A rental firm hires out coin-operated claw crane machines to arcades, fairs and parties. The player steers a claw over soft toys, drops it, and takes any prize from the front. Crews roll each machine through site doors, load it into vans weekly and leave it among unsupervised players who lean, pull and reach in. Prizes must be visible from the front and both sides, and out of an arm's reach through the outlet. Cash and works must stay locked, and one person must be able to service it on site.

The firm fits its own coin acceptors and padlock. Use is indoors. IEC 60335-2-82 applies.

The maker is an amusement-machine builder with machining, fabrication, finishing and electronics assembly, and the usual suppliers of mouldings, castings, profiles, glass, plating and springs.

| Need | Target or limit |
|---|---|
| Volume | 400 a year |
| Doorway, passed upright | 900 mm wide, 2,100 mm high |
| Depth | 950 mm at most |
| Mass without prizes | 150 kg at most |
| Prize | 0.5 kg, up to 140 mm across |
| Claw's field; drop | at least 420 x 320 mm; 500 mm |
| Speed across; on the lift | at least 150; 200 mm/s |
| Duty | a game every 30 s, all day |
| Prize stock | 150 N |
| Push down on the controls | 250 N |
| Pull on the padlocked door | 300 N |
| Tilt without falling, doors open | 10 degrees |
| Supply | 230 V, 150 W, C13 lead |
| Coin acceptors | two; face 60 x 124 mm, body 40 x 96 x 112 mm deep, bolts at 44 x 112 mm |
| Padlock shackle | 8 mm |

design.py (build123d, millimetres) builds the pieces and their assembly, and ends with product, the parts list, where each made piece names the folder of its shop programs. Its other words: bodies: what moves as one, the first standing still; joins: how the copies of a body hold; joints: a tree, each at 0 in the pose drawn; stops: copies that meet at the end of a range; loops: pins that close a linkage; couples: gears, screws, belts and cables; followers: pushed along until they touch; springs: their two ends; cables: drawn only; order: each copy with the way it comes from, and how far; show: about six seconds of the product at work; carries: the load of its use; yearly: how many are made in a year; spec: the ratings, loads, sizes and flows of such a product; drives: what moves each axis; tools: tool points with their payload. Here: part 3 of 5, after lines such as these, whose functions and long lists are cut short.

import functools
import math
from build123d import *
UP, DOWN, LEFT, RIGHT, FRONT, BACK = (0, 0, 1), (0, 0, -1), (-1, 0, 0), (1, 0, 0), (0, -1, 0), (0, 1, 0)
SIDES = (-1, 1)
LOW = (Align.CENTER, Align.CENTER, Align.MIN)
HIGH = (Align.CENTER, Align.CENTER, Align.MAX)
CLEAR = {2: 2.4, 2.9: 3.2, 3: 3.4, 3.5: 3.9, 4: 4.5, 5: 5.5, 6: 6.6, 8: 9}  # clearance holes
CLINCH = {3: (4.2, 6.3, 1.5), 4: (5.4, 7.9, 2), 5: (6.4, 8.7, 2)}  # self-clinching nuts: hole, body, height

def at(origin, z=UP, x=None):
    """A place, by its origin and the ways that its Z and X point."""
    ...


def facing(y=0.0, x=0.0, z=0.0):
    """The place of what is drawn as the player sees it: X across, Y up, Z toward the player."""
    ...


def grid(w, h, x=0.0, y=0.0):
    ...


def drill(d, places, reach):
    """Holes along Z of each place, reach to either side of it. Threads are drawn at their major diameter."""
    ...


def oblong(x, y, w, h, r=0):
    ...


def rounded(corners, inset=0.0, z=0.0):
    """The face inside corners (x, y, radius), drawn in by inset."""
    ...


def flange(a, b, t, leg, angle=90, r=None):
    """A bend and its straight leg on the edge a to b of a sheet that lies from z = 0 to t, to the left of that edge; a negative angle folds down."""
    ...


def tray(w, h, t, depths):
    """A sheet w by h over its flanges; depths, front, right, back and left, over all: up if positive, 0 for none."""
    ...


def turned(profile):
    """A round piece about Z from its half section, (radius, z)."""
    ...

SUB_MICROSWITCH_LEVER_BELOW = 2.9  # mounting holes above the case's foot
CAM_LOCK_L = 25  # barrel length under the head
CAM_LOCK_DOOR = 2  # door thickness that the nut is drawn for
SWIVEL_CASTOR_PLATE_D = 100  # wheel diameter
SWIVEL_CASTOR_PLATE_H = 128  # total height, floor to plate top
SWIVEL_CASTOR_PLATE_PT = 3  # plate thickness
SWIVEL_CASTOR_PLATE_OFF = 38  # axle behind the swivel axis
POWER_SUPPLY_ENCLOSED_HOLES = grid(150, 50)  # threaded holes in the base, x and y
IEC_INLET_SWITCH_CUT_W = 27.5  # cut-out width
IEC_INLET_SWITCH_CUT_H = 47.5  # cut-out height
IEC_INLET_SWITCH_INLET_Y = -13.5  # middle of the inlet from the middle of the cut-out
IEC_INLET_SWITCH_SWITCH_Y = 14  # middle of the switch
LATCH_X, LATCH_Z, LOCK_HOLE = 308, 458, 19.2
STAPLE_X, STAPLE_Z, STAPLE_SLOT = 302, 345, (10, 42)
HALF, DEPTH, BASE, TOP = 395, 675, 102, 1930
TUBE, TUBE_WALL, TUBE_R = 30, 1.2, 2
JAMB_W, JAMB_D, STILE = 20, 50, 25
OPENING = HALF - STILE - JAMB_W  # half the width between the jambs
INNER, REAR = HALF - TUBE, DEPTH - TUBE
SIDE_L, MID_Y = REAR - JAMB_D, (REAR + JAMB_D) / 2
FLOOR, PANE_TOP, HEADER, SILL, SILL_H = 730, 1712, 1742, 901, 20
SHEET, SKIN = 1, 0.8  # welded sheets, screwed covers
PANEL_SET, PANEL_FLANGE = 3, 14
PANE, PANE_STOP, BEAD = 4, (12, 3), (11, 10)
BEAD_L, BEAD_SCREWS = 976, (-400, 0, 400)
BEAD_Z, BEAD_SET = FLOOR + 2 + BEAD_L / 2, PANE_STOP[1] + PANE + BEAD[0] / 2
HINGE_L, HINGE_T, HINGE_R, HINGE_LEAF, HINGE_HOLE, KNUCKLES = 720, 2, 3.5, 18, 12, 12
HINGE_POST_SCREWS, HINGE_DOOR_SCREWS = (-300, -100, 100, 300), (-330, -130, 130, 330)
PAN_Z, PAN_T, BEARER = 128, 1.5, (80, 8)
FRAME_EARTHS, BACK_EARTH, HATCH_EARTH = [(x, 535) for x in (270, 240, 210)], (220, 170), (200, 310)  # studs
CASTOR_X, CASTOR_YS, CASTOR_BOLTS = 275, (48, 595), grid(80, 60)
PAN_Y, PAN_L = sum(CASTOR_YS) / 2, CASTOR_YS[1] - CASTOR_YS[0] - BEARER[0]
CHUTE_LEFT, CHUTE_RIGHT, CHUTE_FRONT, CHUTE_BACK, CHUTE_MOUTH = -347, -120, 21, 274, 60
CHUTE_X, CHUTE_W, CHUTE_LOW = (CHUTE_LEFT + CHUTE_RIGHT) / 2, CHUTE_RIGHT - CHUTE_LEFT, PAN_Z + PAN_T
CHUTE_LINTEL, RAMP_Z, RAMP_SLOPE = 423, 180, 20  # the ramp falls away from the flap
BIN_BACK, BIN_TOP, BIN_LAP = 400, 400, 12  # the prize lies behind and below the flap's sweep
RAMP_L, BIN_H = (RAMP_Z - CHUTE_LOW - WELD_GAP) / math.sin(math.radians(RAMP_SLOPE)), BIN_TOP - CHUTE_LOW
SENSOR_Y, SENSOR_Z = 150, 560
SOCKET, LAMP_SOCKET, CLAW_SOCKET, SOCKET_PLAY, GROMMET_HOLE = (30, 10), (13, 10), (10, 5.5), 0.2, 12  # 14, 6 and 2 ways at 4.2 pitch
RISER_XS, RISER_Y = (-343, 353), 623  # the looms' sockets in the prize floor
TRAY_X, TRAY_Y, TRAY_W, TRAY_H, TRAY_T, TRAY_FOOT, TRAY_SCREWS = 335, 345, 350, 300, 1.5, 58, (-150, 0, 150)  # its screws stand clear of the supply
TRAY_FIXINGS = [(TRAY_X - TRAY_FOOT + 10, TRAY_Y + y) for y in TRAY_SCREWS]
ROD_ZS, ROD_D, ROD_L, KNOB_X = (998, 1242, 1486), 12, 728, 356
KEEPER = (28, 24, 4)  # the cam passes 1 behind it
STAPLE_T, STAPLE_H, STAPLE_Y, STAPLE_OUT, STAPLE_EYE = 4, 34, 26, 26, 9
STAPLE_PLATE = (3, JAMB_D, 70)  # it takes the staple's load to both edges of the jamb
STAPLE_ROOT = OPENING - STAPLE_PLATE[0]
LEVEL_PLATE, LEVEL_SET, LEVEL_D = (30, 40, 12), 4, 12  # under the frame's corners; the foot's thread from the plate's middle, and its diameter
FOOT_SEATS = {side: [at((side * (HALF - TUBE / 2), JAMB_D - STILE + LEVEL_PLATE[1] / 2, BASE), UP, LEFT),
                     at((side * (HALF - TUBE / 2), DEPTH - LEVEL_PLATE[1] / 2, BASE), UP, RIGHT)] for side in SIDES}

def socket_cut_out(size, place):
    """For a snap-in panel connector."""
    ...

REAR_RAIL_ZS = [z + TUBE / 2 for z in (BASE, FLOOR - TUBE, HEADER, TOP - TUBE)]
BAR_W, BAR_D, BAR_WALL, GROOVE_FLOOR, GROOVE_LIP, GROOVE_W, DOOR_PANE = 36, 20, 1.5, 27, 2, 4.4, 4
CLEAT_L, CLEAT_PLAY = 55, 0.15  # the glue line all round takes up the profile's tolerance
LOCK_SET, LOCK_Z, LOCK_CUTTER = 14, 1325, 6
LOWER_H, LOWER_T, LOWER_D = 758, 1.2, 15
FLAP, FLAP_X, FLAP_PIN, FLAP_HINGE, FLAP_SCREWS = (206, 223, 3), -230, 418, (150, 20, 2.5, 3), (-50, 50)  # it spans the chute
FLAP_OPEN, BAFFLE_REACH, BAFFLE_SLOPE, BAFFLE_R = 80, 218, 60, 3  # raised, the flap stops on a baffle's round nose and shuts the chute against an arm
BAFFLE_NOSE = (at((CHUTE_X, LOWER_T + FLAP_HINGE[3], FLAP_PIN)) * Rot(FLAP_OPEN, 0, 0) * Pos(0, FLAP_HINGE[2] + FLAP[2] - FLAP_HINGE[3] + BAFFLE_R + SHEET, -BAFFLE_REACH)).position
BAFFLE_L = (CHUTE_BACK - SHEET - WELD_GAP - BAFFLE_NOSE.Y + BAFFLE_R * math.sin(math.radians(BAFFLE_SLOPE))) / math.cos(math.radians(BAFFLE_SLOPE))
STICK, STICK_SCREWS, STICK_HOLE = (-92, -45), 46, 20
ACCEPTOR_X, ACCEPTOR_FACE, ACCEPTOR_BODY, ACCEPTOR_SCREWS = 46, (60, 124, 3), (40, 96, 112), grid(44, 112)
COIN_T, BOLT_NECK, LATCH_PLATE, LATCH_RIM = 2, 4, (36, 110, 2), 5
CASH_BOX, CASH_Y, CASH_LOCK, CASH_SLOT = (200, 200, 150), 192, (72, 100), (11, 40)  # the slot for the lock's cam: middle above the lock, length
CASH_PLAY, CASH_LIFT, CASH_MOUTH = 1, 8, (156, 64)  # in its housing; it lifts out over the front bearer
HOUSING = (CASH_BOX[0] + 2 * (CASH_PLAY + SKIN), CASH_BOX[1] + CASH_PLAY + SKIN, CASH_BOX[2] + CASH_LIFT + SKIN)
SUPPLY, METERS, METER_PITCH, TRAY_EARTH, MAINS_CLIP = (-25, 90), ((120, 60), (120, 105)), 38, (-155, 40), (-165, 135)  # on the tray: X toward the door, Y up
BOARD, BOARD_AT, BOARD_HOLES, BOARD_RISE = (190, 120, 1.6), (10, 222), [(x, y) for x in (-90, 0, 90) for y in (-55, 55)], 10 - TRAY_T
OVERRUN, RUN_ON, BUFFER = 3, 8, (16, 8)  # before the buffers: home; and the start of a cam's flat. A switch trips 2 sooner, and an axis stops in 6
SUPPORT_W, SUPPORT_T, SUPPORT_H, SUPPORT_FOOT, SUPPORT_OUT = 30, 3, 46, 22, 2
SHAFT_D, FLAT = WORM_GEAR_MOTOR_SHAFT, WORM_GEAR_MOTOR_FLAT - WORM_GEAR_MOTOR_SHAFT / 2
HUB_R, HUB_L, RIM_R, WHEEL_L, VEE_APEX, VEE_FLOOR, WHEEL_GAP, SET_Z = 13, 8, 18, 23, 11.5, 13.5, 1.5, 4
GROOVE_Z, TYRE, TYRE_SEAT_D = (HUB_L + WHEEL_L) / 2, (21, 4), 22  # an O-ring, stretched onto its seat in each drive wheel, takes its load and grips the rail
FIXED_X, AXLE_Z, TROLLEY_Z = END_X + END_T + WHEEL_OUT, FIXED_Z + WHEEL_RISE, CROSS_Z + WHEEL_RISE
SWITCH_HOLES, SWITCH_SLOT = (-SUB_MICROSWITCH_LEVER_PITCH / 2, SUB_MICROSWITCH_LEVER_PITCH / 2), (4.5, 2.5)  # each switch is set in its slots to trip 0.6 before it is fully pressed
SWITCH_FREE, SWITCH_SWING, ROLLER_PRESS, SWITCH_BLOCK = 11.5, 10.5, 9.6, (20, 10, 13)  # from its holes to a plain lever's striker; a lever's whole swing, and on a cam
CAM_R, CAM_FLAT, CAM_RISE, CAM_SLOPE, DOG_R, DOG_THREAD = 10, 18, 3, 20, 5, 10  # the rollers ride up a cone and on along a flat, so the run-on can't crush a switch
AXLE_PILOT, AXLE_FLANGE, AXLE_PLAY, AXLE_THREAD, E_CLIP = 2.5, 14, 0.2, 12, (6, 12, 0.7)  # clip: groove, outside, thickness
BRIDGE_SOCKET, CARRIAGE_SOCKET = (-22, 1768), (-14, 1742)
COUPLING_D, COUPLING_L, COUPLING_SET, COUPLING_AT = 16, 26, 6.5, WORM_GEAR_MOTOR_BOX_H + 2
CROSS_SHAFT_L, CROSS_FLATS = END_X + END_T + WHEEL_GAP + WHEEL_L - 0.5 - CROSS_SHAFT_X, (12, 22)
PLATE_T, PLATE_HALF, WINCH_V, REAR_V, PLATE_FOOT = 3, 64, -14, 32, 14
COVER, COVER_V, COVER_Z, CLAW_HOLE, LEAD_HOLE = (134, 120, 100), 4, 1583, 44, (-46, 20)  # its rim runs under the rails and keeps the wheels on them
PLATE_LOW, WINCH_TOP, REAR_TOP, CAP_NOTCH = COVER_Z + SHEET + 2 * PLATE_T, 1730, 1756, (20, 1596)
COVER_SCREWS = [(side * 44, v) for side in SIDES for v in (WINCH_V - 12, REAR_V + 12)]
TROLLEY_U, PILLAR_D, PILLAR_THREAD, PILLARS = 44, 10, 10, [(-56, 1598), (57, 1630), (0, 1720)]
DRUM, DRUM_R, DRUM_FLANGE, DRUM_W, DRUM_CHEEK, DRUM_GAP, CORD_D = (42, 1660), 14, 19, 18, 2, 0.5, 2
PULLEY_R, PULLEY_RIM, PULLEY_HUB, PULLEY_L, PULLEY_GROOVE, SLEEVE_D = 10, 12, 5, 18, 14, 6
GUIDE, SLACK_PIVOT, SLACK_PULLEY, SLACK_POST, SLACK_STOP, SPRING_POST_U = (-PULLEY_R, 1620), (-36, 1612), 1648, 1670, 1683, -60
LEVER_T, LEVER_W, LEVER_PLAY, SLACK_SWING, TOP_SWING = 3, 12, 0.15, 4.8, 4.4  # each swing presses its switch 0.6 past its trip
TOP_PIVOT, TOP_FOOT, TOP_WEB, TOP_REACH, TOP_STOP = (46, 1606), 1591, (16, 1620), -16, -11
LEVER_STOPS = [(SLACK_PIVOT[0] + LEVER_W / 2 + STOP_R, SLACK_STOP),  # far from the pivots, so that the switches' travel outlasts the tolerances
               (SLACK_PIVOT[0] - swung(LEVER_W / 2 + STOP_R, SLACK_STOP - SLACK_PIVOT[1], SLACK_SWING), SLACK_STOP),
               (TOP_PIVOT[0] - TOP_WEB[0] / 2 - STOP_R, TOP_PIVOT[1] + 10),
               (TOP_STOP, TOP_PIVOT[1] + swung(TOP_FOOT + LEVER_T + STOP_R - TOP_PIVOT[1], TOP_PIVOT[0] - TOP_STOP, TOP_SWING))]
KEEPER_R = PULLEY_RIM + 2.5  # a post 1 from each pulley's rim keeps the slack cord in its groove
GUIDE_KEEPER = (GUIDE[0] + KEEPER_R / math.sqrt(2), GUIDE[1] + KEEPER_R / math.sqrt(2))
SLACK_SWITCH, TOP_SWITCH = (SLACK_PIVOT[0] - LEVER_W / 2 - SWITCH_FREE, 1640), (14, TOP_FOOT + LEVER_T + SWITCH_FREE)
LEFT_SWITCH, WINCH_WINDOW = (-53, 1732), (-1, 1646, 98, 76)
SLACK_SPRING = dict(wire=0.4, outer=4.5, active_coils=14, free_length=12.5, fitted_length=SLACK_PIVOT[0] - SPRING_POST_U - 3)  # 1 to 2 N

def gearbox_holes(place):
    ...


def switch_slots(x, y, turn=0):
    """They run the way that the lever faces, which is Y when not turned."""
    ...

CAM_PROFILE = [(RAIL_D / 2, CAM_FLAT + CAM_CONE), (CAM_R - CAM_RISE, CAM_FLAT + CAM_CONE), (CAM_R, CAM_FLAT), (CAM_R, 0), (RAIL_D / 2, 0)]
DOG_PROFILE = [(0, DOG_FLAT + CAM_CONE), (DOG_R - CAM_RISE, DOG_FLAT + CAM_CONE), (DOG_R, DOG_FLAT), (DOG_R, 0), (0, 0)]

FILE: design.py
AXLE_R, CLIP_Z = SHAFT_D / 2 - 0.025, WHEEL_GAP + WHEEL_L + AXLE_PLAY
AXLE_END = CLIP_Z + 2.8
CLIP_GROOVE = [(AXLE_R, CLIP_Z + E_CLIP[2] + 0.05), (E_CLIP[0] / 2, CLIP_Z + E_CLIP[2] + 0.05), (E_CLIP[0] / 2, CLIP_Z), (AXLE_R, CLIP_Z)]
AXLE_JOURNAL = [(AXLE_R - 0.4, AXLE_END), (AXLE_R, AXLE_END - 0.4), (AXLE_R, WHEEL_GAP - AXLE_PLAY), (AXLE_FLANGE / 2, WHEEL_GAP - AXLE_PLAY)]
AXLE_FOOT = [(AXLE_R - 0.3, -AXLE_PILOT), (AXLE_R, 0.3 - AXLE_PILOT), (AXLE_R, 0), (AXLE_FLANGE / 2, 0)]


def make_switch_cam():
    """A collar on the fixed rail; its set screw lets the end of travel be moved."""
    with BuildPart() as cam:
        add(turned(CAM_PROFILE))
        drill(4, [at((CAM_R, 0, CAM_FLAT / 2), RIGHT)], CAM_R - 4)
    return cam.part


def make_switch_dog():
    with BuildPart() as dog:
        add(turned(DOG_PROFILE))
        drill(4, [(0, 0)], DOG_THREAD)
    return dog.part


def make_switch_block():
    """It is flush with the switch's case; the holes lie on y = 0, and take a screw from either end."""
    with BuildPart() as block:
        with Locations((0, SWITCH_BLOCK[1] / 2 - SUB_MICROSWITCH_LEVER_BELOW)):
            Box(*SWITCH_BLOCK, align=LOW)
        drill(2, [(x, 0) for x in SWITCH_HOLES], SWITCH_BLOCK[2])
    return block.part


def make_stub_axle():
    """Its flange bears on z = 0, and its pilot stands in a reamed hole."""
    with BuildPart() as axle:
        add(turned([(0, AXLE_END), *AXLE_JOURNAL[:2], *CLIP_GROOVE, *AXLE_JOURNAL[2:], *AXLE_FOOT[::-1], (0, -AXLE_PILOT)]))
        drill(4, [(0, 0, -AXLE_PILOT)], AXLE_THREAD)
    return axle.part


def wheel_profile(bore):
    mouth, floor = RIM_R - VEE_APEX, VEE_FLOOR - VEE_APEX
    return [(bore / 2 + 0.3, 0), (HUB_R - 0.3, 0), (HUB_R, 0.3), (HUB_R, HUB_L), (RIM_R, HUB_L), (RIM_R, GROOVE_Z - mouth), (VEE_FLOOR, GROOVE_Z - floor), (VEE_FLOOR, GROOVE_Z + floor),
            (RIM_R, GROOVE_Z + mouth), (RIM_R, WHEEL_L), (bore / 2, WHEEL_L), (bore / 2, 0.3)]


def make_idler_wheel():
    return turned(wheel_profile(SHAFT_D + 0.1))


TYRE_SEAT = [(r, GROOVE_Z + side * (VEE_FLOOR - VEE_APEX)) for r, side in ((VEE_FLOOR, -1), (TYRE_SEAT_D / 2, -1), (TYRE_SEAT_D / 2, 1), (VEE_FLOOR, 1))]


def make_drive_wheel():
    with BuildPart() as wheel:
        add(turned(wheel_profile(SHAFT_D)))
        add(turned(TYRE_SEAT), mode=Mode.SUBTRACT)
        drill(4, [at((HUB_R, 0, SET_Z), RIGHT)], HUB_R - 2)
    return wheel.part


def make_cross_shaft():
    with BuildPart() as shaft:
        Cylinder(SHAFT_D / 2, CROSS_SHAFT_L, rotation=(0, 90, 0), align=LOW)
        for x, length in zip((0, CROSS_SHAFT_L), CROSS_FLATS):
            with Locations((x, 0, FLAT)):
                Box(2 * length, SHAFT_D, 2, align=LOW, mode=Mode.SUBTRACT)
    return shaft.part


def make_coupling():
    with BuildPart() as coupling:
        with BuildSketch():
            Circle(COUPLING_D / 2)
            Circle(SHAFT_D / 2, mode=Mode.SUBTRACT)
        extrude(amount=COUPLING_L)
        chamfer(coupling.edges().filter_by(GeomType.CIRCLE), 0.3)
        drill(4, [at((COUPLING_D / 2, 0, z), RIGHT) for z in (COUPLING_SET, COUPLING_L - COUPLING_SET)], 6)
    return coupling.part


def carriage_plate(top, notched, fold):
    """X is u, Y the height; two feet fold toward the outside."""
    u, high = CAP_NOTCH
    notch = [(-u, PLATE_LOW), (-u, high, 2), (u, high, 2), (u, PLATE_LOW)] * notched
    with BuildPart() as plate:
        with BuildSketch():
            add(rounded([(-PLATE_HALF, PLATE_LOW), *notch, (PLATE_HALF, PLATE_LOW), (PLATE_HALF, top, 4), (-PLATE_HALF, top, 4)]))
        extrude(amount=PLATE_T)
        for left in (-PLATE_HALF, u + 8):
            add(flange((left, PLATE_LOW), (left + PLATE_HALF - u - 8, PLATE_LOW), PLATE_T, PLATE_FOOT, fold))
        drill(3, [at((x, COVER_Z + SHEET, 12 if fold > 0 else PLATE_T - 12), FRONT) for x, v in COVER_SCREWS if v < 0], PLATE_T)
        drill(CLEAR[4], PILLARS, 3)
        drill(SHAFT_D, [(-TROLLEY_U, TROLLEY_Z)], 3)
    return plate.part


def make_winch_plate():
    with BuildPart() as plate:
        add(carriage_plate(WINCH_TOP, True, 90))
        drill(SHAFT_D, [(TROLLEY_U, TROLLEY_Z)], 3)
        gearbox_holes(Pos(*DRUM))
        drill(3, [GUIDE, GUIDE_KEEPER, SLACK_PIVOT, TOP_PIVOT, (SPRING_POST_U, SLACK_POST), *LEVER_STOPS], 3)
        switch_slots(*SLACK_SWITCH, 90)
        switch_slots(*TOP_SWITCH)
    return plate.part


def make_drive_plate():
    with BuildPart() as plate:
        add(carriage_plate(REAR_TOP, False, -90))
        with BuildSketch():  # the cord is threaded through it
            add(rounded(oblong(*WINCH_WINDOW, 8)))
        extrude(amount=PLATE_T, mode=Mode.SUBTRACT)
        gearbox_holes(Pos(TROLLEY_U, TROLLEY_Z) * Rot(0, 0, -90))
        switch_slots(*LEFT_SWITCH)
        socket_cut_out(SOCKET, CARRIAGE_SOCKET)
    return plate.part


def make_carriage_cover():
    with BuildPart() as cover:
        with Locations((0, COVER_V)):
            add(tray(*COVER[:2], SHEET, [COVER[2]] * 4))
        drill(CLAW_HOLE, [(0, 0)], 2)
        socket_cut_out(CLAW_SOCKET[::-1], LEAD_HOLE)
        drill(CLEAR[3], COVER_SCREWS, 2)
    return cover.part


DRUM_L = HUB_L + 2 * DRUM_CHEEK + DRUM_W
DRUM_PROFILE = [(SHAFT_D / 2 + 0.3, 0), (HUB_R - 0.3, 0), (HUB_R, 0.3), (HUB_R, HUB_L), (DRUM_FLANGE, HUB_L), (DRUM_FLANGE, HUB_L + DRUM_CHEEK), (DRUM_R, HUB_L + DRUM_CHEEK),
                (DRUM_R, DRUM_L - DRUM_CHEEK), (DRUM_FLANGE, DRUM_L - DRUM_CHEEK), (DRUM_FLANGE, DRUM_L), (SHAFT_D / 2, DRUM_L), (SHAFT_D / 2, 0.3)]
PULLEY_BORE, PULLEY_ROOT, PULLEY_NECK = SLEEVE_D / 2 + 0.05, PULLEY_R - CORD_D / 2, 2 * PULLEY_GROOVE - PULLEY_L
PULLEY_PROFILE = [(PULLEY_BORE, 0), (PULLEY_HUB, 0), (PULLEY_HUB, PULLEY_NECK), (PULLEY_RIM, PULLEY_NECK), (PULLEY_RIM, PULLEY_GROOVE - 2.5), (PULLEY_ROOT, PULLEY_GROOVE - 1.2),
                  (PULLEY_ROOT, PULLEY_GROOVE + 1.2), (PULLEY_RIM, PULLEY_GROOVE + 2.5), (PULLEY_RIM, PULLEY_L), (PULLEY_BORE, PULLEY_L)]


def make_drum():
    with BuildPart() as drum:
        add(turned(DRUM_PROFILE))
        drill(4, [at((HUB_R, 0, SET_Z), RIGHT)], HUB_R - 2)
        drill(CORD_D + 0.5, [(0, DRUM_R + 2, DRUM_L)], DRUM_CHEEK + 1)  # the cord is knotted behind it
    return drum.part


def make_pulley():
    return turned(PULLEY_PROFILE)


SLEEVE_HEAD = 10
PULLEY_SLEEVE, LEVER_SLEEVE = (PULLEY_L + 2 * LEVER_PLAY, 22.2), (LEVER_T + 2 * LEVER_PLAY, 4.8)  # journal, over all


def sleeve(journal, length):
    return turned([(1.6, 0), (SLEEVE_D / 2, 0), (SLEEVE_D / 2, journal), (SLEEVE_HEAD / 2, journal), (SLEEVE_HEAD / 2, length), (1.6, length)])


def make_pulley_sleeve():
    return sleeve(*PULLEY_SLEEVE)


def make_lever_sleeve():
    return sleeve(*LEVER_SLEEVE)


def make_slack_lever():
    with BuildPart() as lever:
        with BuildSketch():
            add(rounded(oblong(0, (SLACK_STOP - SLACK_PIVOT[1]) / 2, LEVER_W, SLACK_STOP - SLACK_PIVOT[1] + 14, 3)))
        extrude(amount=LEVER_T)
        drill(SLEEVE_D + 0.1, [(0, 0)], 4)
        drill(3, [(0, z - SLACK_PIVOT[1]) for z in (SLACK_PULLEY, SLACK_PULLEY + KEEPER_R, SLACK_POST)], 4)
    return lever.part


def make_top_lever():
    """The foot lies on z = 0, round the cord."""
    edge, left, right = WINCH_V + LEVER_PLAY + 2 * LEVER_T, TOP_PIVOT[0] - TOP_WEB[0] / 2, TOP_PIVOT[0] + TOP_WEB[0] / 2
    with BuildPart() as lever:
        with BuildSketch():
            add(rounded([(TOP_REACH, WINCH_V + 0.5, 4), (left - 8, WINCH_V + 0.5, 2), (left - 8, edge, 2), (right, edge), (right, 12, 4), (TOP_REACH, 12, 4)]))
        extrude(amount=LEVER_T)
        add(flange((left, edge), (right, edge), LEVER_T, TOP_WEB[1] - TOP_FOOT - 2 * LEVER_T))
        drill(9, [(0, 0)], 4)
        drill(SLEEVE_D + 0.1, [at((TOP_PIVOT[0], WINCH_V, TOP_PIVOT[1] - TOP_FOOT), BACK)], 4)
    return lever.part


def coil_spring(wire, outer, fitted_length, **rest):
    with BuildPart() as spring:
        with BuildSketch():
            Circle(outer / 2)
            Circle(outer / 2 - wire, mode=Mode.SUBTRACT)
        extrude(amount=fitted_length)
    return spring.part


def make_slack_spring():
    return coil_spring(**SLACK_SPRING)


# ---------------------------------------------------------------- claw; heights from the can's underside
CLAW_Z, CAN_R, CAN_BORE, CAN_H, CAN_FLOOR, BAND, BAND_R = 1500, 17, 30, 81, 6, (25, 37), 19
CAP_H, CAP_SPIGOT, CAP_ROOM, CAP_SCREW_Z, LEAD_D = 9, 7, (20, 11), 77.5, 4.5
COIL_H, POLE_T, STROKE = 64, 4, 25
PLUNGER_D, PLUNGER_L, STEM_D, HUB_Z = 14, 20, 10, -50
REST_H, SHIM_T, SHIM_D, SHIM_PIN = 4, 1, 10, (4, 4, 7)  # brass keeps the plunger off the steel at both ends, where it would stick; pin: diameter, length, hole's depth
POLE_STUB, LEAD_R, LEAD_BUSH = COIL_H - REST_H - PLUNGER_L - STROKE - SHIM_T, PLUNGER_D / 2 + 2.5, (2.6, 3.5)
LEAD_OUTLET, BUSH_SQUEEZE = (3.5, LEAD_D, 6.5), 0.3
REST_BORE, REST_SEAT, REST_PRESS = STEM_D + 0.2, 12, 0.03  # the rest's sleeve lines the can's floor and guides the stem clear of the steel
STAR_T, COLLAR_R, COLLAR_PIN, HUB_PIN, FORK_W, FORK_PLAY = 6, 22, 28, 14, 10, 0.6
COLLAR_Z = BAND[1] + STAR_T / 2
ELBOW, PRONG_BOW, PRONG_TIP, PRONG_T, PRONG_W, EYE_R, PIN_D = (44, -28), (93, -84), (86, -152), 4, 5, 4.5, 3
SPOON, SPOON_LAP = (44, 9, 2), 10
LINK_T, LINK_L = 1.5, math.hypot(ELBOW[0] - COLLAR_PIN, ELBOW[1] - COLLAR_Z)
PRONG_TURNS = (0, 120, 240)
CLAW_SPRING = dict(wire=0.8, outer=13, active_coils=12, free_length=53, fitted_length=-HUB_Z - STAR_T / 2)
SPIGOT_R, KNOT_Z, STEM_END, PLUNGER_THREAD = CAN_BORE / 2 - 0.05, CAP_ROOM[1] - CAP_SPIGOT, HUB_Z + STAR_T / 2 - CAN_FLOOR - REST_H, 10
CAN_PROFILE = [(REST_SEAT / 2, 0), (CAN_R - 2, 0), (CAN_R, 2), (CAN_R, BAND[0]), (BAND_R, BAND[0] + 2), (BAND_R, BAND[1]), (CAN_R, BAND[1]), (CAN_R, CAN_H),
               (CAN_BORE / 2 + 0.3, CAN_H), (CAN_BORE / 2, CAN_H - 0.3), (CAN_BORE / 2, CAN_FLOOR), (REST_SEAT / 2, CAN_FLOOR)]
CAP_PROFILE = [(CAP_ROOM[0] / 2, -CAP_SPIGOT), (SPIGOT_R - 0.3, -CAP_SPIGOT), (SPIGOT_R, 0.3 - CAP_SPIGOT), (SPIGOT_R, 0), (CAN_R, 0), (CAN_R, CAP_H - 1), (CAN_R - 1, CAP_H),
               (CORD_D / 2 + 0.25, CAP_H), (CORD_D / 2 + 0.25, KNOT_Z), (CAP_ROOM[0] / 2, KNOT_Z)]
PLUNGER_PROFILE = [(0, STEM_END), (STEM_D / 2 - 0.5, STEM_END), (STEM_D / 2, STEM_END + 0.5), (STEM_D / 2, 0), (PLUNGER_D / 2, 0), (PLUNGER_D / 2, PLUNGER_L), (0, PLUNGER_L)]
radial = lambda turn, r, z: Rot(0, 0, turn) * at((r, 0, z), RIGHT)


def make_claw_can():
    with BuildPart() as can:
        add(turned(CAN_PROFILE))
        drill(CLEAR[3], [radial(turn, CAN_R, CAP_SCREW_Z) for turn in PRONG_TURNS], 4)
        drill(LEAD_D, [radial(180, CAN_R, CAP_SCREW_Z)], 4)
    return can.part


def make_claw_cap():
    """Its shoulder lies on z = 0."""
    with BuildPart() as cap:
        add(turned(CAP_PROFILE))
        drill(3, [radial(turn, SPIGOT_R, CAP_SCREW_Z - CAN_H) for turn in PRONG_TURNS], 7)
        drill(LEAD_D, [radial(180, SPIGOT_R, CAP_SCREW_Z - CAN_H)], 7)
    return cap.part


def make_pole_piece():
    with BuildPart() as pole:
        Cylinder(SPIGOT_R, POLE_T, align=LOW)
        Cylinder(PLUNGER_D / 2, POLE_STUB, align=HIGH)
        drill(LEAD_BUSH[1], [(-LEAD_R, 0)], POLE_T + 1)  # the coil's leads
        drill(SHIM_PIN[0], [(0, 0, -POLE_STUB)], SHIM_PIN[2])
    return pole.part


SHIM_PROFILE = [(0, SHIM_PIN[1]), (SHIM_PIN[0] / 2 - 0.3, SHIM_PIN[1]), (SHIM_PIN[0] / 2 + 0.015, SHIM_PIN[1] - 0.5), (SHIM_PIN[0] / 2 + 0.015, 0), (SHIM_D / 2, 0), (SHIM_D / 2, -SHIM_T), (0, -SHIM_T)]


def make_pole_shim():
    """Its head bears on the pole at z = 0; the pin is pressed in."""
    return turned(SHIM_PROFILE)


REST_PROFILE = [(REST_BORE / 2, -CAN_FLOOR), (REST_SEAT / 2 - 0.2, -CAN_FLOOR), ((REST_SEAT + REST_PRESS) / 2, 0.5 - CAN_FLOOR), ((REST_SEAT + REST_PRESS) / 2, 0),
                (PLUNGER_D / 2, 0), (PLUNGER_D / 2, REST_H), (REST_BORE / 2, REST_H)]


def make_plunger_rest():
    """Its flange bears on the can's floor at z = 0; the sleeve is pressed in."""
    return turned(REST_PROFILE)


def make_plunger():
    """Its shoulder lies on z = 0."""
    with BuildPart() as plunger:
        add(turned(PLUNGER_PROFILE))
        drill(5, [(0, 0, STEM_END)], PLUNGER_THREAD)
    return plunger.part


def make_claw_collar():
    with BuildPart() as collar:
        with BuildSketch():
            Circle(COLLAR_R)
            with PolarLocations(COLLAR_PIN - 3, 3):
                RectangleRounded(15, PRONG_T, 0.5)
            Circle(CAN_R + 0.2, mode=Mode.SUBTRACT)
        extrude(amount=STAR_T)
        drill(PIN_D + 0.1, [Rot(0, 0, turn) * at((COLLAR_PIN, 0, STAR_T / 2), BACK) for turn in PRONG_TURNS], PRONG_T)
        drill(3, [radial(60, COLLAR_R, STAR_T / 2)], 6)
    return collar.part


def make_claw_hub():
    with BuildPart() as hub:
        with BuildSketch():
            with PolarLocations(0, 3):
                Rectangle(HUB_PIN + EYE_R, FORK_W, align=(Align.MIN, Align.CENTER))
            with PolarLocations(HUB_PIN + 2, 3):
                SlotCenterToCenter(14, PRONG_T + FORK_PLAY, mode=Mode.SUBTRACT)
        extrude(amount=STAR_T)
        drill(CLEAR[5], [(0, 0)], STAR_T)
        drill(PIN_D + 0.1, [Rot(0, 0, turn) * at((HUB_PIN, 0, STAR_T / 2), BACK) for turn in PRONG_TURNS], FORK_W / 2)
    return hub.part


BOW = Edge.make_three_point_arc(ELBOW, PRONG_BOW, PRONG_TIP)
SPOON_ROOT = BOW @ (1 - SPOON[0] / BOW.length)
SPOON_SEAT = at(SPOON_ROOT, UP, Vector(PRONG_TIP) - SPOON_ROOT)  # X runs to the tip, Y outward


def make_prong_tip():
    long, wide, t = SPOON
    with BuildPart() as tip:
        with BuildSketch():
            add(rounded([(0, -PRONG_T / 2), (SPOON_LAP, -PRONG_T / 2), (long, -wide / 2, 3), (long, wide / 2, 3), (SPOON_LAP, PRONG_T / 2), (0, PRONG_T / 2)]))
        extrude(amount=t)
    return tip.part


def make_prong():
    """X is the radius, Y the height."""
    root = (HUB_PIN, HUB_Z)
    with BuildPart() as prong:
        with BuildSketch():
            SlotArc(BOW.trim(0, 1 - (SPOON[0] - SPOON_LAP) / BOW.length), PRONG_W)
            with Locations(SPOON_SEAT):
                Rectangle(SPOON[0], PRONG_W, align=(Align.MIN, Align.MAX), mode=Mode.SUBTRACT)  # a flat for the tip
            SlotCenterPoint((Vector(root) + Vector(ELBOW)) / 2, ELBOW, PRONG_W + 2)
            with Locations(root, ELBOW):
                Circle(EYE_R)
        extrude(amount=PRONG_T)
        drill(PIN_D + 0.1, [root, ELBOW], PRONG_T)
    return prong.part


def make_claw_link():
    with BuildPart() as link:
        with BuildSketch():
            with Locations((LINK_L / 2, 0)):
                Rectangle(LINK_L, 6)
            with Locations((0, 0), (LINK_L, 0)):
                Circle(EYE_R)
        extrude(amount=LINK_T)
        drill(PIN_D + 0.1, [(0, 0), (LINK_L, 0)], 2)
    return link.part


def make_claw_spring():
    return coil_spring(**CLAW_SPRING)


# ---------------------------------------------------------------- bought parts, modelled simply
def screw(d, length, head, high, socket=None, dome=0.0):
    with BuildPart() as piece:
        Cylinder(head / 2, high, align=LOW)
        if dome:
            fillet(piece.edges().sort_by(Axis.Z)[-1], dome)
        Cylinder(d / 2, length, align=HIGH)
        with BuildSketch(Plane.XY.offset(high)):
            if socket:
                RegularPolygon(socket / 2, 6, major_radius=False)
            else:
                Rectangle(0.5 * head, 0.12 * head)
                Rectangle(0.12 * head, 0.5 * head)
        extrude(amount=-0.55 * high, mode=Mode.SUBTRACT)
    return piece.part


def make_pan_screw(d, length):
    head, high = {2: (4, 1.6), 2.9: (5.5, 2.4), 3: (5.6, 2.4), 3.5: (6.6, 2.9), 4: (8, 3.1)}[d]
    return screw(d, length, head, high, dome=0.55 * high)


def make_socket_screw(d, length):
    return screw(d, length, {3: 5.5, 5: 8.5, 6: 10}[d], d, socket=d - {3: 0.5}.get(d, 1))


def make_button_screw(d, length):
    return screw(d, length, 1.9 * d, 0.55 * d, socket=0.6 * d, dome=0.45 * d)


def make_countersunk_screw(d, length, head=None):
    r = (head or 2.24 * d) / 2
    return turned([(0, 0), (r, 0), (d / 2, d / 2 - r), (d / 2, -length), (0, -length)])


def make_security_screw():
    with BuildPart() as piece:
        add(screw(3.5, 9.5, 6.6, 2.9, socket=2.8, dome=1.6))
        Cylinder(0.5, 2.8, align=LOW)  # the pin in its socket
    return piece.part


def make_square_neck_bolt():
    with BuildPart() as bolt:
        Cylinder(4.5, 2.2, align=LOW)
        fillet(bolt.edges().sort_by(Axis.Z)[-1], 2)
        Box(BOLT_NECK, BOLT_NECK, 2.5, align=HIGH)
        Cylinder(2, 12, align=HIGH)
    return bolt.part


def make_e_clip():
    groove, outside, t = E_CLIP
    with BuildPart() as clip:
        add(ring(groove, outside, t))
        Box(outside, 0.88 * groove, t, align=(Align.MIN, Align.CENTER, Align.MIN), mode=Mode.SUBTRACT)
    return clip.part


def make_set_screw(d, length):
    with BuildPart() as piece:
        add(turned([(0, 0), (d / 2, 0), (d / 2, 0.4 - length), (d / 2 - 0.4, -length), (0, -length)]))
        with BuildSketch():
            RegularPolygon(d / 4, 6, major_radius=False)
        extrude(amount=-2, mode=Mode.SUBTRACT)
    return piece.part


def hexagon(flats, high, bore=0):
    with BuildPart() as piece:
        with BuildSketch():
            RegularPolygon(flats / 2, 6, major_radius=False)
            if bore:
                Circle(bore / 2, mode=Mode.SUBTRACT)
        extrude(amount=high)
    return piece.part


def make_nut(d):
    return hexagon(*{2: (4, 1.6), 3: (5.5, 2.4), 18: (24, 4), 24: (30, 6)}[d], d)


def make_lock_nut(d):
    flats, high, whole = {3: (5.5, 2.4, 4), 4: (7, 3.2, 5)}[d]
    with BuildPart() as nut:
        add(hexagon(flats, high, d))
        add(turned([(d / 2, high), (0.47 * flats, high), (0.4 * flats, whole), (d / 2, whole)]))
    return nut.part


def make_clinch_nut(d):
    (hole, body, high), shank = CLINCH[d], 0.9
    return turned([(d / 2, -shank), (hole / 2, -shank), (hole / 2, 0), (body / 2, 0), (body / 2, high), (d / 2, high)])


def make_inlet_boot():
    """Drawn unstretched: it grips the inlet's body, whose flange lies on z = 0, and covers its tabs."""
    w, h = IEC_INLET_SWITCH_CUT_W - 2, IEC_INLET_SWITCH_CUT_H - 2
    with BuildPart() as boot:
        with Locations((0, 0, -8)):
            Box(w + 4, h + 4, 46, align=HIGH)
            Box(w, h, 45, align=HIGH, mode=Mode.SUBTRACT)
        with Locations((0, IEC_INLET_SWITCH_SWITCH_Y + 3.5, -54), (0, IEC_INLET_SWITCH_INLET_Y + 2, -54)):
            Box(12, 4, 4, mode=Mode.SUBTRACT)
    return boot.part


def make_castor_bolt():
    with BuildPart() as bolt:
        add(hexagon(13, 5.3))
        Cylinder(4, 12, align=HIGH)
    return bolt.part


def make_levelling_foot():
    """It stands on z = 0, drawn screwed down to the floor."""
    with BuildPart() as foot:
        Cylinder(15, 10, align=LOW)
        add(hexagon(19, 18))
        Cylinder(LEVEL_D / 2, 118, align=LOW)
    return foot.part


def ring(bore, outer, high):
    return turned([(bore / 2, 0), (outer / 2, 0), (outer / 2, high), (bore / 2, high)])


def make_rivet(grip):  # semi-tubular: only its end is rolled over, so the pivots stay free; drawn solid
    with BuildPart() as rivet:
        Cylinder(PIN_D / 2, grip, align=HIGH)
        for place in (at((0, 0, 0)), at((0, 0, -grip), DOWN)):
            with Locations(place):
                Cylinder(2.6, 1.8, align=LOW)
        fillet([rivet.edges().sort_by(Axis.Z)[k] for k in (0, -1)], 1.7)
    return rivet.part


def slab(w, h, t, r=0):
    """Glass, mirror, LED strips and lamps: from z = 0 up."""
    with BuildPart() as piece:
        with BuildSketch():
            add(rounded(oblong(0, 0, w, h, r)))
        extrude(amount=t)
    return piece.part

def hinge_leaf(side):
    """A leaf of a piano hinge, shut, with its pin along Z; side 1 is the fixed one and has the pin."""
    step = HINGE_L / KNUCKLES
    with BuildPart() as leaf:
        with Locations((side * (HINGE_R - HINGE_T / 2), HINGE_LEAF / 2)):
            Box(HINGE_T, HINGE_LEAF, HINGE_L)
        for k in range(KNUCKLES):
            with Locations((0, 0, (k + 0.5) * step - HINGE_L / 2)):
                if k % 2 == (side > 0):
                    Cylinder(HINGE_R, step - 0.2)
                else:
                    Box(4 * HINGE_R, 2 * HINGE_R + 0.6, step + 0.2, mode=Mode.SUBTRACT)
        Cylinder(1.5 if side > 0 else 1.55, HINGE_L, mode=Mode.ADD if side > 0 else Mode.SUBTRACT)
        drill(CLINCH[4][0] if side > 0 else 5, [at((0, HINGE_HOLE, z), RIGHT) for z in HINGE_POST_SCREWS], 4)
        drill(7 if side > 0 else CLEAR[2.9], [at((0, HINGE_HOLE, z), RIGHT) for z in HINGE_DOOR_SCREWS], 4)
    return leaf.part


def flap_leaf(side):
    """A leaf of the acrylic hinge, open flat, with its pin along X."""
    length, wide, t, r = FLAP_HINGE
    with BuildPart() as leaf:
        with Locations((0, side * wide / 2, r - t / 2)):
            Box(length, wide, t)
        for k in range(5):
            with Locations(((k - 2) * length / 5, 0)):
                if k % 2 == (side < 0):
                    Cylinder(r, length / 5 - 0.2, rotation=(0, 90, 0))
                else:
                    Box(length / 5 + 0.2, 2 * r + 2.6, 4 * r, mode=Mode.SUBTRACT)
        Cylinder(1 if side > 0 else 1.05, length, rotation=(0, 90, 0), mode=Mode.ADD if side > 0 else Mode.SUBTRACT)
        if side > 0:
            drill(CLEAR[2.9], [(x, 12) for x in FLAP_SCREWS], 4)
    return leaf.part


def make_corner_cleat():
    a, b = BAR_WALL + CLEAT_PLAY, GROOVE_FLOOR - BAR_WALL - CLEAT_PLAY
    with BuildPart() as cleat:
        with BuildSketch(Plane.XY.offset(-a)):
            Polygon((a, a), (CLEAT_L, a), (CLEAT_L, b), (b, b), (b, CLEAT_L), (a, CLEAT_L), align=None)
        extrude(amount=2 * a - BAR_D)
    return cleat.part


def make_rod_knob():
    with BuildPart() as knob:
        Cylinder(7, 10, align=LOW)
        with BuildSketch(Plane.XY.offset(8)):
            add(rounded([((25, 12)[k % 2] * math.sin(k * math.pi / 5), -(25, 12)[k % 2] * math.cos(k * math.pi / 5), 3) for k in range(10)]).rotate(Axis.Z, 180))
        extrude(amount=9)
        Cylinder(2.5, 16, align=HIGH)
    return knob.part


def make_coin_acceptor():
    w, h, t = ACCEPTOR_FACE
    with BuildPart() as face:
        add(slab(w, h, t, 4))
        with Locations((0, 30, t)):
            Cone(19, 14, 6, align=LOW)  # round the coin slot
        with Locations((-10, -38, t)):
            Box(16, 30, 9, align=LOW)  # return cup
            Box(8, 24, 20, mode=Mode.SUBTRACT)
        with Locations((0, 30, t)):
            Box(3, 27, 20, mode=Mode.SUBTRACT)
        with Locations((-8, 0, t)):
            Box(20, 8, 7, align=LOW)  # reject button
        with Locations((20, 2, t)):
            Cylinder(4, 2, align=LOW)  # lamp
        with Locations(*ACCEPTOR_SCREWS):
            Box(BOLT_NECK + 0.3, BOLT_NECK + 0.3, 2 * t, mode=Mode.SUBTRACT)
        Box(*ACCEPTOR_BODY, align=HIGH)
    return face.part


STICK_PIVOT, STICK_BALL, STICK_TOP = -10, 35, 55


def make_joystick_base():
    """Its plate's top lies on z = 0."""
    with BuildPart() as base:
        Box(56, 56, 2, align=HIGH)
        Box(38, 38, 36, align=HIGH)
        with Locations((0, 0, STICK_PIVOT)):
            Sphere(8.05, mode=Mode.SUBTRACT)
            Cone(5.6, 7.4, -STICK_PIVOT, align=LOW, mode=Mode.SUBTRACT)
        drill(CLEAR[4], grid(STICK_SCREWS, STICK_SCREWS), 3)
    return base.part


def make_joystick_lever():
    with BuildPart() as lever:
        with Locations((0, 0, STICK_PIVOT)):
            Sphere(8)
            Cylinder(4.5, STICK_TOP - STICK_BALL / 2 + 1 - STICK_PIVOT, align=LOW)
            Cylinder(3, STICK_TOP - 6 - STICK_PIVOT, align=LOW)
    return lever.part


def make_joystick_ball():
    with BuildPart() as ball:
        Sphere(STICK_BALL / 2)
        split(bisect_by=Plane.XY.offset(1 - STICK_BALL / 2))
        drill(6, [(0, 0, -STICK_BALL / 2)], 14)
    return ball.part


def make_joystick_washer():
    return turned([(8.5, 0), (17, 0), (17, 1), (12, 3), (8.5, 3)])


def make_button_bezel():
    with BuildPart() as bezel:
        add(turned([(0, -30), (12, -30), (12, 0), (40, 0), (40, 4), (34, 11), (31.2, 11), (31.2, 3), (0, 3)]))
        with Locations((0, 0, -30)):
            Box(20, 10, 22, align=HIGH)  # lamp holder and switch
    return bezel.part


def make_button_dome():
    with BuildPart() as dome:
        with BuildSketch(Plane.XZ):
            with BuildLine():
                Polyline((0, 25), (0, 6), (31, 6), (31, 14))
                ThreePointArc((31, 14), (17, 22), (0, 25))
            make_face()
        revolve(axis=Axis.Z)
    return dome.part


def make_coin_meter():
    with BuildPart() as meter:
        add(slab(METER_PITCH + 8, 22, 1))
        Box(28, 22, 42, align=LOW)
        with Locations((0, 0, 42)):
            Box(20, 6, 1, mode=Mode.SUBTRACT)
        drill(CLEAR[3], [(side * METER_PITCH / 2, 0) for side in SIDES], 2)
    return meter.part


def make_prize_sensor():
    with BuildPart() as sensor:
        with Locations((0, 0, -8)):
            Cylinder(9, 45, align=LOW)
    return sensor.part


SOCKET_IN, SOCKET_OUT, SOCKET_PITCH, CLIP_RISE = 12, 8, 4.2, 10.5


def make_panel_socket(w, h, panel):
    """A mated pair; its flange bears on z = 0, and two ears snap out behind the panel."""
    with BuildPart() as socket:
        Box(w + 4, h + 3, 2, align=LOW)
        Box(w, h, SOCKET_IN, align=HIGH)
        Box(w, h, SOCKET_OUT, align=LOW)
        with BuildSketch(Plane.XZ):
            Polygon((-w / 2 - 0.6, -panel - 0.1), (-w / 2, -panel - 5), (w / 2, -panel - 5), (w / 2 + 0.6, -panel - 0.1), align=None)
        extrude(amount=2, both=True)
    return socket.part


def make_tyre():  # drawn as bought, before it is stretched
    with BuildPart() as tyre:
        Torus(sum(TYRE) / 2, TYRE[1] / 2)
    return tyre.part


def make_thin_grommet():
    """The jamb's wall or the marquee plate lies under z = 0."""
    waist, flare, lip = GROMMET_HOLE / 2, GROMMET_HOLE / 2 + 2, 1.2
    return turned([(4, lip), (flare, lip), (flare, 0), (waist, 0), (waist, -TUBE_WALL), (flare, -TUBE_WALL), (flare, -TUBE_WALL - lip), (4, -TUBE_WALL - lip)])


def make_cable_clip():
    """The cable runs along X."""
    with BuildPart() as clip:
        Box(16, 16, 1.5, align=LOW)
        Box(6, 4, CLIP_RISE - 5.5, align=LOW)
        with BuildSketch(Plane.YZ):
            with Locations((0, CLIP_RISE)):
                Circle(6.2)
                Circle(5, mode=Mode.SUBTRACT)
                Rectangle(2, 7, align=(Align.CENTER, Align.MIN), mode=Mode.SUBTRACT)
        extrude(amount=3, both=True)
    return clip.part


def make_claw_coil():
    return ring(PLUNGER_D + 0.3, CAN_BORE - 0.3, COIL_H)


def make_buffer():
    return turned([(0, 0), (BUFFER[0] / 2, 0), (BUFFER[0] / 2, -BUFFER[1]), (0, -BUFFER[1])])


def make_plush(head, ear, arm):
    """A toy that hangs by its chin on the rod, which is the X axis and dents it; head and body are centred on the rod, so that it balances."""
    with BuildPart() as toy:
        with Locations((0, 0, head)):
            Sphere(head, rotation=(90, 0, 0))
            with Locations(*[(side * 0.62 * head, 0, 0.72 * head) for side in SIDES]):
                Sphere(ear, rotation=(0, 0, 90))
        with Locations((0, ROD_D / 2 + 16, -8)):
            Cylinder(15, 72, rotation=(0, 0, 90))
        with Locations((0, 0, -57)):  # the rod passes between head and body
            Sphere(42, rotation=(90, 0, 0))
            for side in SIDES:
                with Locations((side * arm, -4, 20), (side * 25, -8, -36)):
                    Sphere(16, rotation=(0, 0, 90))
        drill(ROD_D, [at((0, 0, 0), RIGHT)], 100)
    return toy.part


# ---------------------------------------------------------------- where each copy stands, and the order in which it is put there
PLACES, BODIES, JOINS, JOINTS, STOPS, COUPLES, FOLLOWERS, LOOPS = {}, {"cabinet": []}, [], [], [], [], [], []
ORDER = []
BENCH = [ORDER]


def copies(piece, *places, on="cabinet"):
    """Adds copies of a piece to a body and gives their names."""
    known = PLACES.setdefault(piece, [])
    names = [f"{piece}-{len(known) + k + 1}" for k in range(len(places))]
    known += places
    BODIES.setdefault(on, []).extend(names)
    return names


def way_of(place, way=UP):
    return [round(v, 4) for v in (Location((0, 0, 0), place.orientation) * Pos(*way)).position]


def spot(place, point=(0, 0, 0)):
    return [round(v, 3) for v in (place * Pos(*point)).position]


def step(names, way=UP, travel=60, path=None, **words):
    BENCH[-1].append({"put": list(names), **({"path": path} if path else {"from": list(way), "travel": travel}), **words})
    return names


def put(piece, *places, on="cabinet", way=UP, travel=60, path=None, **words):
    return step(copies(piece, *places, on=on), way, travel, path, **words)


def fasten(piece, places, on="cabinet", travel=30, then=None):
    """Screws, nuts and the like: each comes in along its own Z; then is the rest of its way out."""
    names, ways = copies(piece, *places, on=on), {}
    for name, place in zip(names, places):
        ways.setdefault(tuple(way_of(place)), []).append(name)
    for way, batch in ways.items():
        step(batch, way, travel, then and [[travel * v for v in way], *then])
    return names


def join(kind, names, *others):
    JOINS.extend([name, other, kind] for name in names for other in others)


def start_group(name):
    BENCH[-1].append({"group": name, "steps": []})
    BENCH.append(BENCH[-1][-1]["steps"])


def end_group(way=UP, travel=60, path=None, **words):
    BENCH.pop()
    step(["@" + BENCH[-1][-1]["group"]], way, travel, path, **words)


def hinge(name, on, place, axis=UP, kind="hinge", **words):
    JOINTS.append({"name": name, "type": kind, "on": on, "moves": name, "at": spot(place), "axis": way_of(place, axis), **words})


def clinch(d, places, sheet, on="cabinet", travel=10, then=None):
    join("press", fasten(f"Clinch nut M{d}", places, on, travel, then), *sheet)


def put_unit(parts, place, way, travel, path=None):
    """A bought unit: (piece, body) for each of its parts."""
    return step([copies(piece, place, on=on)[0] for piece, on in parts], way, travel, path)


def cam_lock(name, place, clamped, on):
    """Drawn locked; its nut draws it onto a wall clamped thick."""
    put("Lock barrel", place, on=on, way=way_of(place))
    put("Lock nut", place * Pos(0, 0, CAM_LOCK_DOOR - clamped), on=on, way=way_of(place, DOWN), travel=30)
    hinge(name, on, place, range=[0, 90])
    return place


ST29, ST35, ST35_LONG, ST35_SECURE = "Tapping screw 2.9x9.5", "Tapping screw 3.5x9.5", "Tapping screw 3.5x16", "Security screw 3.5x9.5"
outward, THROUGH_TOP = {-1: LEFT, 1: RIGHT}, [0, 0, 1300]

# The frame is MIG welded in a jig, with its sheets stitch welded, and then powder coated.
jambs, stiles, posts, side_rails = {}, {}, {}, {}
for side in SIDES:
    jambs[side], = put("Jamb", at((side * (OPENING + JAMB_W / 2), JAMB_D / 2, BASE)), way=outward[side])
    stiles[side], = put("Corner stile", at((side * (HALF - STILE / 2), JAMB_D - STILE / 2, BASE)), way=outward[side])
    side_rails[side] = put("Side rail", *[at((side * (HALF - TUBE / 2), JAMB_D, z + TUBE / 2), BACK, holes)
                                          for z, holes in ((BASE, DOWN), (FLOOR - TUBE, UP), (PANE_TOP, DOWN), (TOP - TUBE, UP))], way=outward[side])
    posts[side], = put("Rear post", at((side * (HALF - TUBE / 2), DEPTH - TUBE / 2, BASE), UP, RIGHT if side > 0 else BACK), way=outward[side])
    join("weld", [stiles[side]], jambs[side])
    join("weld", side_rails[side], stiles[side], posts[side])
    if side < 0:
        front_rails = put("Front rail", *[at((-OPENING, y + TUBE / 2, z + TUBE / 2), RIGHT, FRONT)
                                          for y, z in ((JAMB_D - TUBE, FLOOR - TUBE), (0, HEADER), (0, TOP - TUBE))], way=RIGHT)
        sill = put("Sill", at((-OPENING, TUBE / 2, SILL + SILL_H / 2), RIGHT, FRONT), way=RIGHT)
        rear_rails = put("Rear rail", *[at((-INNER, DEPTH - TUBE / 2, z), RIGHT, BACK) for z in REAR_RAIL_ZS], way=RIGHT)
        bearers = [put(name, at((0, y, PAN_Z + BEARER[1] / 2)), way=RIGHT)[0] for name, y in zip(("Front bearer", "Rear bearer"), CASTOR_YS)]
join("weld", front_rails + sill + bearers[:1], *jambs.values())
join("weld", bearers[1:], side_rails[-1][0], side_rails[1][0])
join("weld", rear_rails, *posts.values())
for side in SIDES:
    front, rear = put("Foot plate", *FOOT_SEATS[side], way=DOWN)
    join("weld", [front], stiles[side], side_rails[side][0])
    join("weld", [rear], posts[side], side_rails[side][0])
start_group("pan")
pan = put("Base pan", at((0, PAN_Y, PAN_Z)))
clinch(4, [at((x, y, PAN_Z), DOWN) for x, y in TRAY_FIXINGS], pan)
end_group(DOWN)
join("weld", pan, side_rails[-1][0], side_rails[1][0], *bearers)
CASTORS = [(side * CASTOR_X, y) for y in CASTOR_YS for side in SIDES]
start_group("chute")
chute = put("Chute", facing(CHUTE_BACK, CHUTE_X, CHUTE_LOW))
chute_side = put("Chute side", at((CHUTE_LEFT, CHUTE_FRONT, CHUTE_LOW), RIGHT, BACK), way=LEFT)
join("weld", chute_side, *chute)
chute = chute + chute_side
ramp = at((CHUTE_X, CHUTE_FRONT, RAMP_Z)) * Rot(-RAMP_SLOPE, 0, 0) * Pos(0, RAMP_L / 2, 0)
join("weld", put("Chute ramp", ramp, way=FRONT, travel=280), *chute)
join("weld", put("Chute baffle", at(BAFFLE_NOSE) * Rot(BAFFLE_SLOPE, 0, 0) * Pos(0, BAFFLE_L / 2, BAFFLE_R), way=FRONT, travel=280), *chute)
hood = put("Bin hood", facing(BIN_BACK, CHUTE_X, CHUTE_LOW + BIN_H / 2), way=BACK)
join("weld", hood, *chute)
join("weld", put("Chute front", facing(CHUTE_FRONT + SHEET, CHUTE_X, (CHUTE_LINTEL + FLOOR - TUBE - 1) / 2), way=FRONT), *chute)
end_group(path=[[0, 0, 0.5], [0, 120, 0], [0, 0, 1800]])
join("weld", chute + hood, *pan)
join("weld", put("Cash housing", at((0, CASH_Y + (HOUSING[1] - CASH_BOX[1]) / 2, CHUTE_LOW + HOUSING[2] - SKIN)), travel=1800), *pan)
floor = put("Prize floor", at((0, MID_Y, FLOOR - SHEET)), travel=1250)
join("weld", floor, side_rails[-1][1], side_rails[1][1], rear_rails[1], *chute)
pane_stops = {}
for side in SIDES:
    skin = side * (HALF - PANEL_SET)
    lower = put("Lower panel", at((skin, MID_Y, (BASE + FLOOR) / 2), outward[-side], BACK), way=outward[side])
    upper = put("Upper panel", at((skin, MID_Y, (PANE_TOP + TOP) / 2), outward[-side], BACK), way=outward[side])
    join("weld", lower, *side_rails[side][:2])
    join("weld", upper, *side_rails[side][2:])
    x = side * (HALF - PANE_STOP[1] / 2)
    pane_stops[side] = put("Pane stop", *[at((x, y, FLOOR), UP, BACK) for y in (JAMB_D + PANE_STOP[0] / 2, REAR - PANE_STOP[0] / 2)], way=outward[side])
    pane_stops[side] += put("Pane stop", at((side * (INNER - PANE_STOP[0] / 2), DEPTH - PANE_STOP[1] / 2, FLOOR)), way=BACK)
    join("weld", pane_stops[side][:1], stiles[side])
    join("weld", pane_stops[side][1:], posts[side])
door_keeper = put("Keeper", facing(BAR_D + 0.1 + KEEPER[2] / 2, KEEPER[0] / 2 - OPENING, LOCK_Z - 28), way=FRONT)
lower_keeper = put("Keeper", facing(LOWER_D + 0.1 + KEEPER[2] / 2, OPENING - KEEPER[0] / 2, LATCH_Z), way=FRONT)
join("weld", door_keeper, jambs[-1])
staple_plate = put("Staple plate", at((OPENING - STAPLE_PLATE[0] / 2, JAMB_D / 2, STAPLE_Z)), way=LEFT)
join("weld", lower_keeper + staple_plate, jambs[1])
join("weld", put("Padlock staple", facing(STAPLE_Y, STAPLE_ROOT, STAPLE_Z), way=FRONT), *staple_plate)
join("weld", put("Keeper", facing(DEPTH + 2 * SKIN - CAM_LOCK_L + KEEPER[2] / 2, 0, FLOOR - TUBE - KEEPER[1] / 2), way=BACK), rear_rails[1])  # for the service panel
SUPPORT_SEATS = [at((side * FIXED_X, y, HEADER + TUBE), UP, x) for side in SIDES for y, x in ((TUBE + SUPPORT_OUT, RIGHT), (REAR - SUPPORT_OUT, LEFT))]
supports = [put("Rail support", seat, way=way_of(seat, BACK))[0] for seat in SUPPORT_SEATS]
join("weld", supports[::2], front_rails[1])
join("weld", supports[1::2], rear_rails[2])

LOOM_Y, LOOM_Z = DEPTH - 11, FLOOR - TUBE - CLIP_RISE
join("glue", put("Cable clip", *[at((x, LOOM_Y, FLOOR - TUBE), DOWN, RIGHT) for x in (-220, 180)], way=BACK), rear_rails[1])
DOOR_LOOM_Y, EARTH_Y = JAMB_D - TUBE / 2, 80
join("glue", put("Cable clip", *[at((x, DOOR_LOOM_Y, FLOOR - TUBE), DOWN, RIGHT) for x in (220, 50)], way=FRONT), front_rails[0])
join("glue", put("Cable clip", *[at((x, EARTH_Y, FLOOR - SHEET), DOWN, RIGHT) for x in (220, 10)], path=[[0, 0, -60], [0, -120, 0]]), *floor)

# Castors
for k, ((x, y), turn) in enumerate(zip(CASTORS, (-20, 70, -90, -90)), 1):
    plate, fork = at((x, y, PAN_Z)), at((x, y, PAN_Z)) * Rot(0, 0, turn)
    step(copies("Castor plate", plate) + copies("Castor fork", fork, on=f"castor {k}") + copies("Castor wheel", fork, on=f"castor wheel {k}"), DOWN, 60)
    for dx, dy in CASTOR_BOLTS:
        fasten("Castor bolt", [at((x + dx, y + dy, PAN_Z - SWIVEL_CASTOR_PLATE_PT), DOWN)], travel=13, then=[[0, 2 * dy, 0] if k == 1 else [dx / 2, 0, 0], [0, 0, -130]])
    hinge(f"castor {k}", "cabinet", fork)
    hinge(f"castor wheel {k}", f"castor {k}", fork * Pos(-SWIVEL_CASTOR_PLATE_OFF, 0, SWIVEL_CASTOR_PLATE_D / 2 - SWIVEL_CASTOR_PLATE_H), BACK)
put("Levelling foot", *[place * Pos(0, LEVEL_SET, -BASE) for places in FOOT_SEATS.values() for place in places], way=DOWN)  # screwed up for the road

# Prize sensor, electrics and cash box
sensor_seat = at((CHUTE_RIGHT, SENSOR_Y, SENSOR_Z), RIGHT)
join("glue", put("Sensor patch", at((CHUTE_LEFT + SHEET, SENSOR_Y, SENSOR_Z), RIGHT), way=RIGHT), *chute_side)
put("Prize sensor", sensor_seat, way=RIGHT)
fasten("Sensor nut", [sensor_seat, at((CHUTE_RIGHT - SHEET, SENSOR_Y, SENSOR_Z), LEFT)], travel=45)
TRAY = at((TRAY_X + TRAY_T, TRAY_Y, CHUTE_LOW), LEFT, FRONT)
SUPPLY_SEAT, BOARD_SEAT = TRAY * Pos(*SUPPLY, TRAY_T) * Rot(0, 0, 180), TRAY * Pos(*BOARD_AT, TRAY_T + BOARD_RISE)  # the mains terminals face the inlet
start_group("electrics")
tray_copy = put("Electrics tray", TRAY)
join("press", put("Board standoff", *[TRAY * Pos(BOARD_AT[0] + x, BOARD_AT[1] + y) for x, y in BOARD_HOLES], way=RIGHT, travel=15), *tray_copy)
put_unit([("Power supply", "cabinet"), ("Terminal cover", "cabinet")], SUPPLY_SEAT, LEFT, 30)
fasten("Pan screw M4x5", [SUPPLY_SEAT * at((x, y, -TRAY_T), DOWN) for x, y in POWER_SUPPLY_ENCLOSED_HOLES])
put("Main board", BOARD_SEAT, way=LEFT)
fasten("Pan screw M3x6", [BOARD_SEAT * Pos(x, y, BOARD[2]) for x, y in BOARD_HOLES])
put("Coin meter", *[TRAY * Pos(x, y, TRAY_T) for x, y in METERS], way=LEFT)
clinch(3, [TRAY * at((x + side * METER_PITCH / 2, y, 0), DOWN) for x, y in METERS for side in SIDES], tray_copy)
fasten("Pan screw M3x4", [TRAY * Pos(x + side * METER_PITCH / 2, y, TRAY_T + 1) for x, y in METERS for side in SIDES], travel=50)


EARTH_WASHER, EARTH_TAG = 0.5, 0.8


def earth_stud(place, t, wires=1, on="cabinet"):
    """A screw through the sheet, whose bare face is z = 0 of place; under its nut a toothed washer, and a ring terminal for each wire."""
    fasten("Pan screw M4x12", [place * at((0, 0, -t), DOWN)], on)
    fasten("Toothed washer M4", [place], on)
    for k in range(wires):
        fasten("Earth tag", [place * Pos(0, 0, EARTH_WASHER + k * EARTH_TAG)], on)
    fasten("Lock nut M4", [place * Pos(0, 0, EARTH_WASHER + wires * EARTH_TAG)], on)
    return place


TRAY_STUD = earth_stud(TRAY * Pos(*TRAY_EARTH, TRAY_T), TRAY_T)
join("glue", fasten("Cable clip", [TRAY * Pos(*MAINS_CLIP, TRAY_T)]), *tray_copy)
end_group(path=[[0, 0, 20], [-150, 0, 0], [0, -560, 0]])
fasten("Pan screw M4x6", [at((x, y, CHUTE_LOW + TRAY_T)) for x, y in TRAY_FIXINGS], travel=12)
FRAME_STUDS = [earth_stud(at((*point, CHUTE_LOW)), PAN_T, wires) for point, wires in zip(FRAME_EARTHS, (1, 2, 2))]  # the incoming earth has the first to itself
start_group("cash box")
cash_box = put("Cash box", at((0, CASH_Y, CHUTE_LOW)))
CASH_LOCK_SEAT = cam_lock("cash lock", facing(CASH_Y - CASH_BOX[1] / 2, CASH_LOCK[0], CHUTE_LOW + CASH_LOCK[1]), SHEET, "cabinet")
end_group(path=[[0, 0, CASH_LIFT - 1], [0, -300, 0]])
join("rests", cash_box, *pan)
put("Lock plug", CASH_LOCK_SEAT, on="cash lock", path=[[0, 29, 0], [-40, 0, 0], [0, 0, 120], [0, -200, 0]],
    turn={"at": spot(CASH_LOCK_SEAT), "axis": FRONT, "angle": 90})  # the plug stays in its barrel, and only its cam is turned now

# Glass, mirror and fence
LOOM_X, LOOM_CLIP_ZS, RISERS = 357, (880, 1300, 1690), [at((x, RISER_Y, FLOOR), UP, RIGHT) for x in RISER_XS]
SIDE_PANE, MIRROR = (SIDE_L - 3, PANE_TOP - FLOOR - 2), (2 * INNER - 3, HEADER - FLOOR - 2)
join("glue", put("Mirror", facing(DEPTH - PANE_STOP[1], 0, FLOOR + MIRROR[1] / 2), path=[[0, -40, 0], [0, 0, 1250]]), pane_stops[-1][2], pane_stops[1][2])
for side in SIDES:
    pane = put("Side pane", at((side * (HALF - PANE_STOP[1]), MID_Y, FLOOR + SIDE_PANE[1] / 2), outward[-side], outward[side][0] * Vector(FRONT)), path=[[-side * 110, 0, 0], [0, 0, 1250]])
    join("glue", pane, *pane_stops[side][:2])
    x = side * (HALF - BEAD_SET)
    for place in (at((x, JAMB_D + BEAD[1] / 2, BEAD_Z), UP, RIGHT), at((x, REAR - BEAD[1] / 2, BEAD_Z), UP, LEFT), at((side * (INNER - BEAD[1] / 2), DEPTH - BEAD_SET, BEAD_Z), UP, (0, side, 0))):
        inward = [[-side * 70, 0, 0]] if abs(place.position.X) > INNER else [[0, -70, 0]]
        put("Glazing bead", place, path=[[20 * v for v in way_of(place, BACK)], *inward, THROUGH_TOP])
        fasten(ST35_LONG, [place * at((0, BEAD[1] / 2, z), BACK) for z in BEAD_SCREWS], travel=18, then=[*inward, THROUGH_TOP])
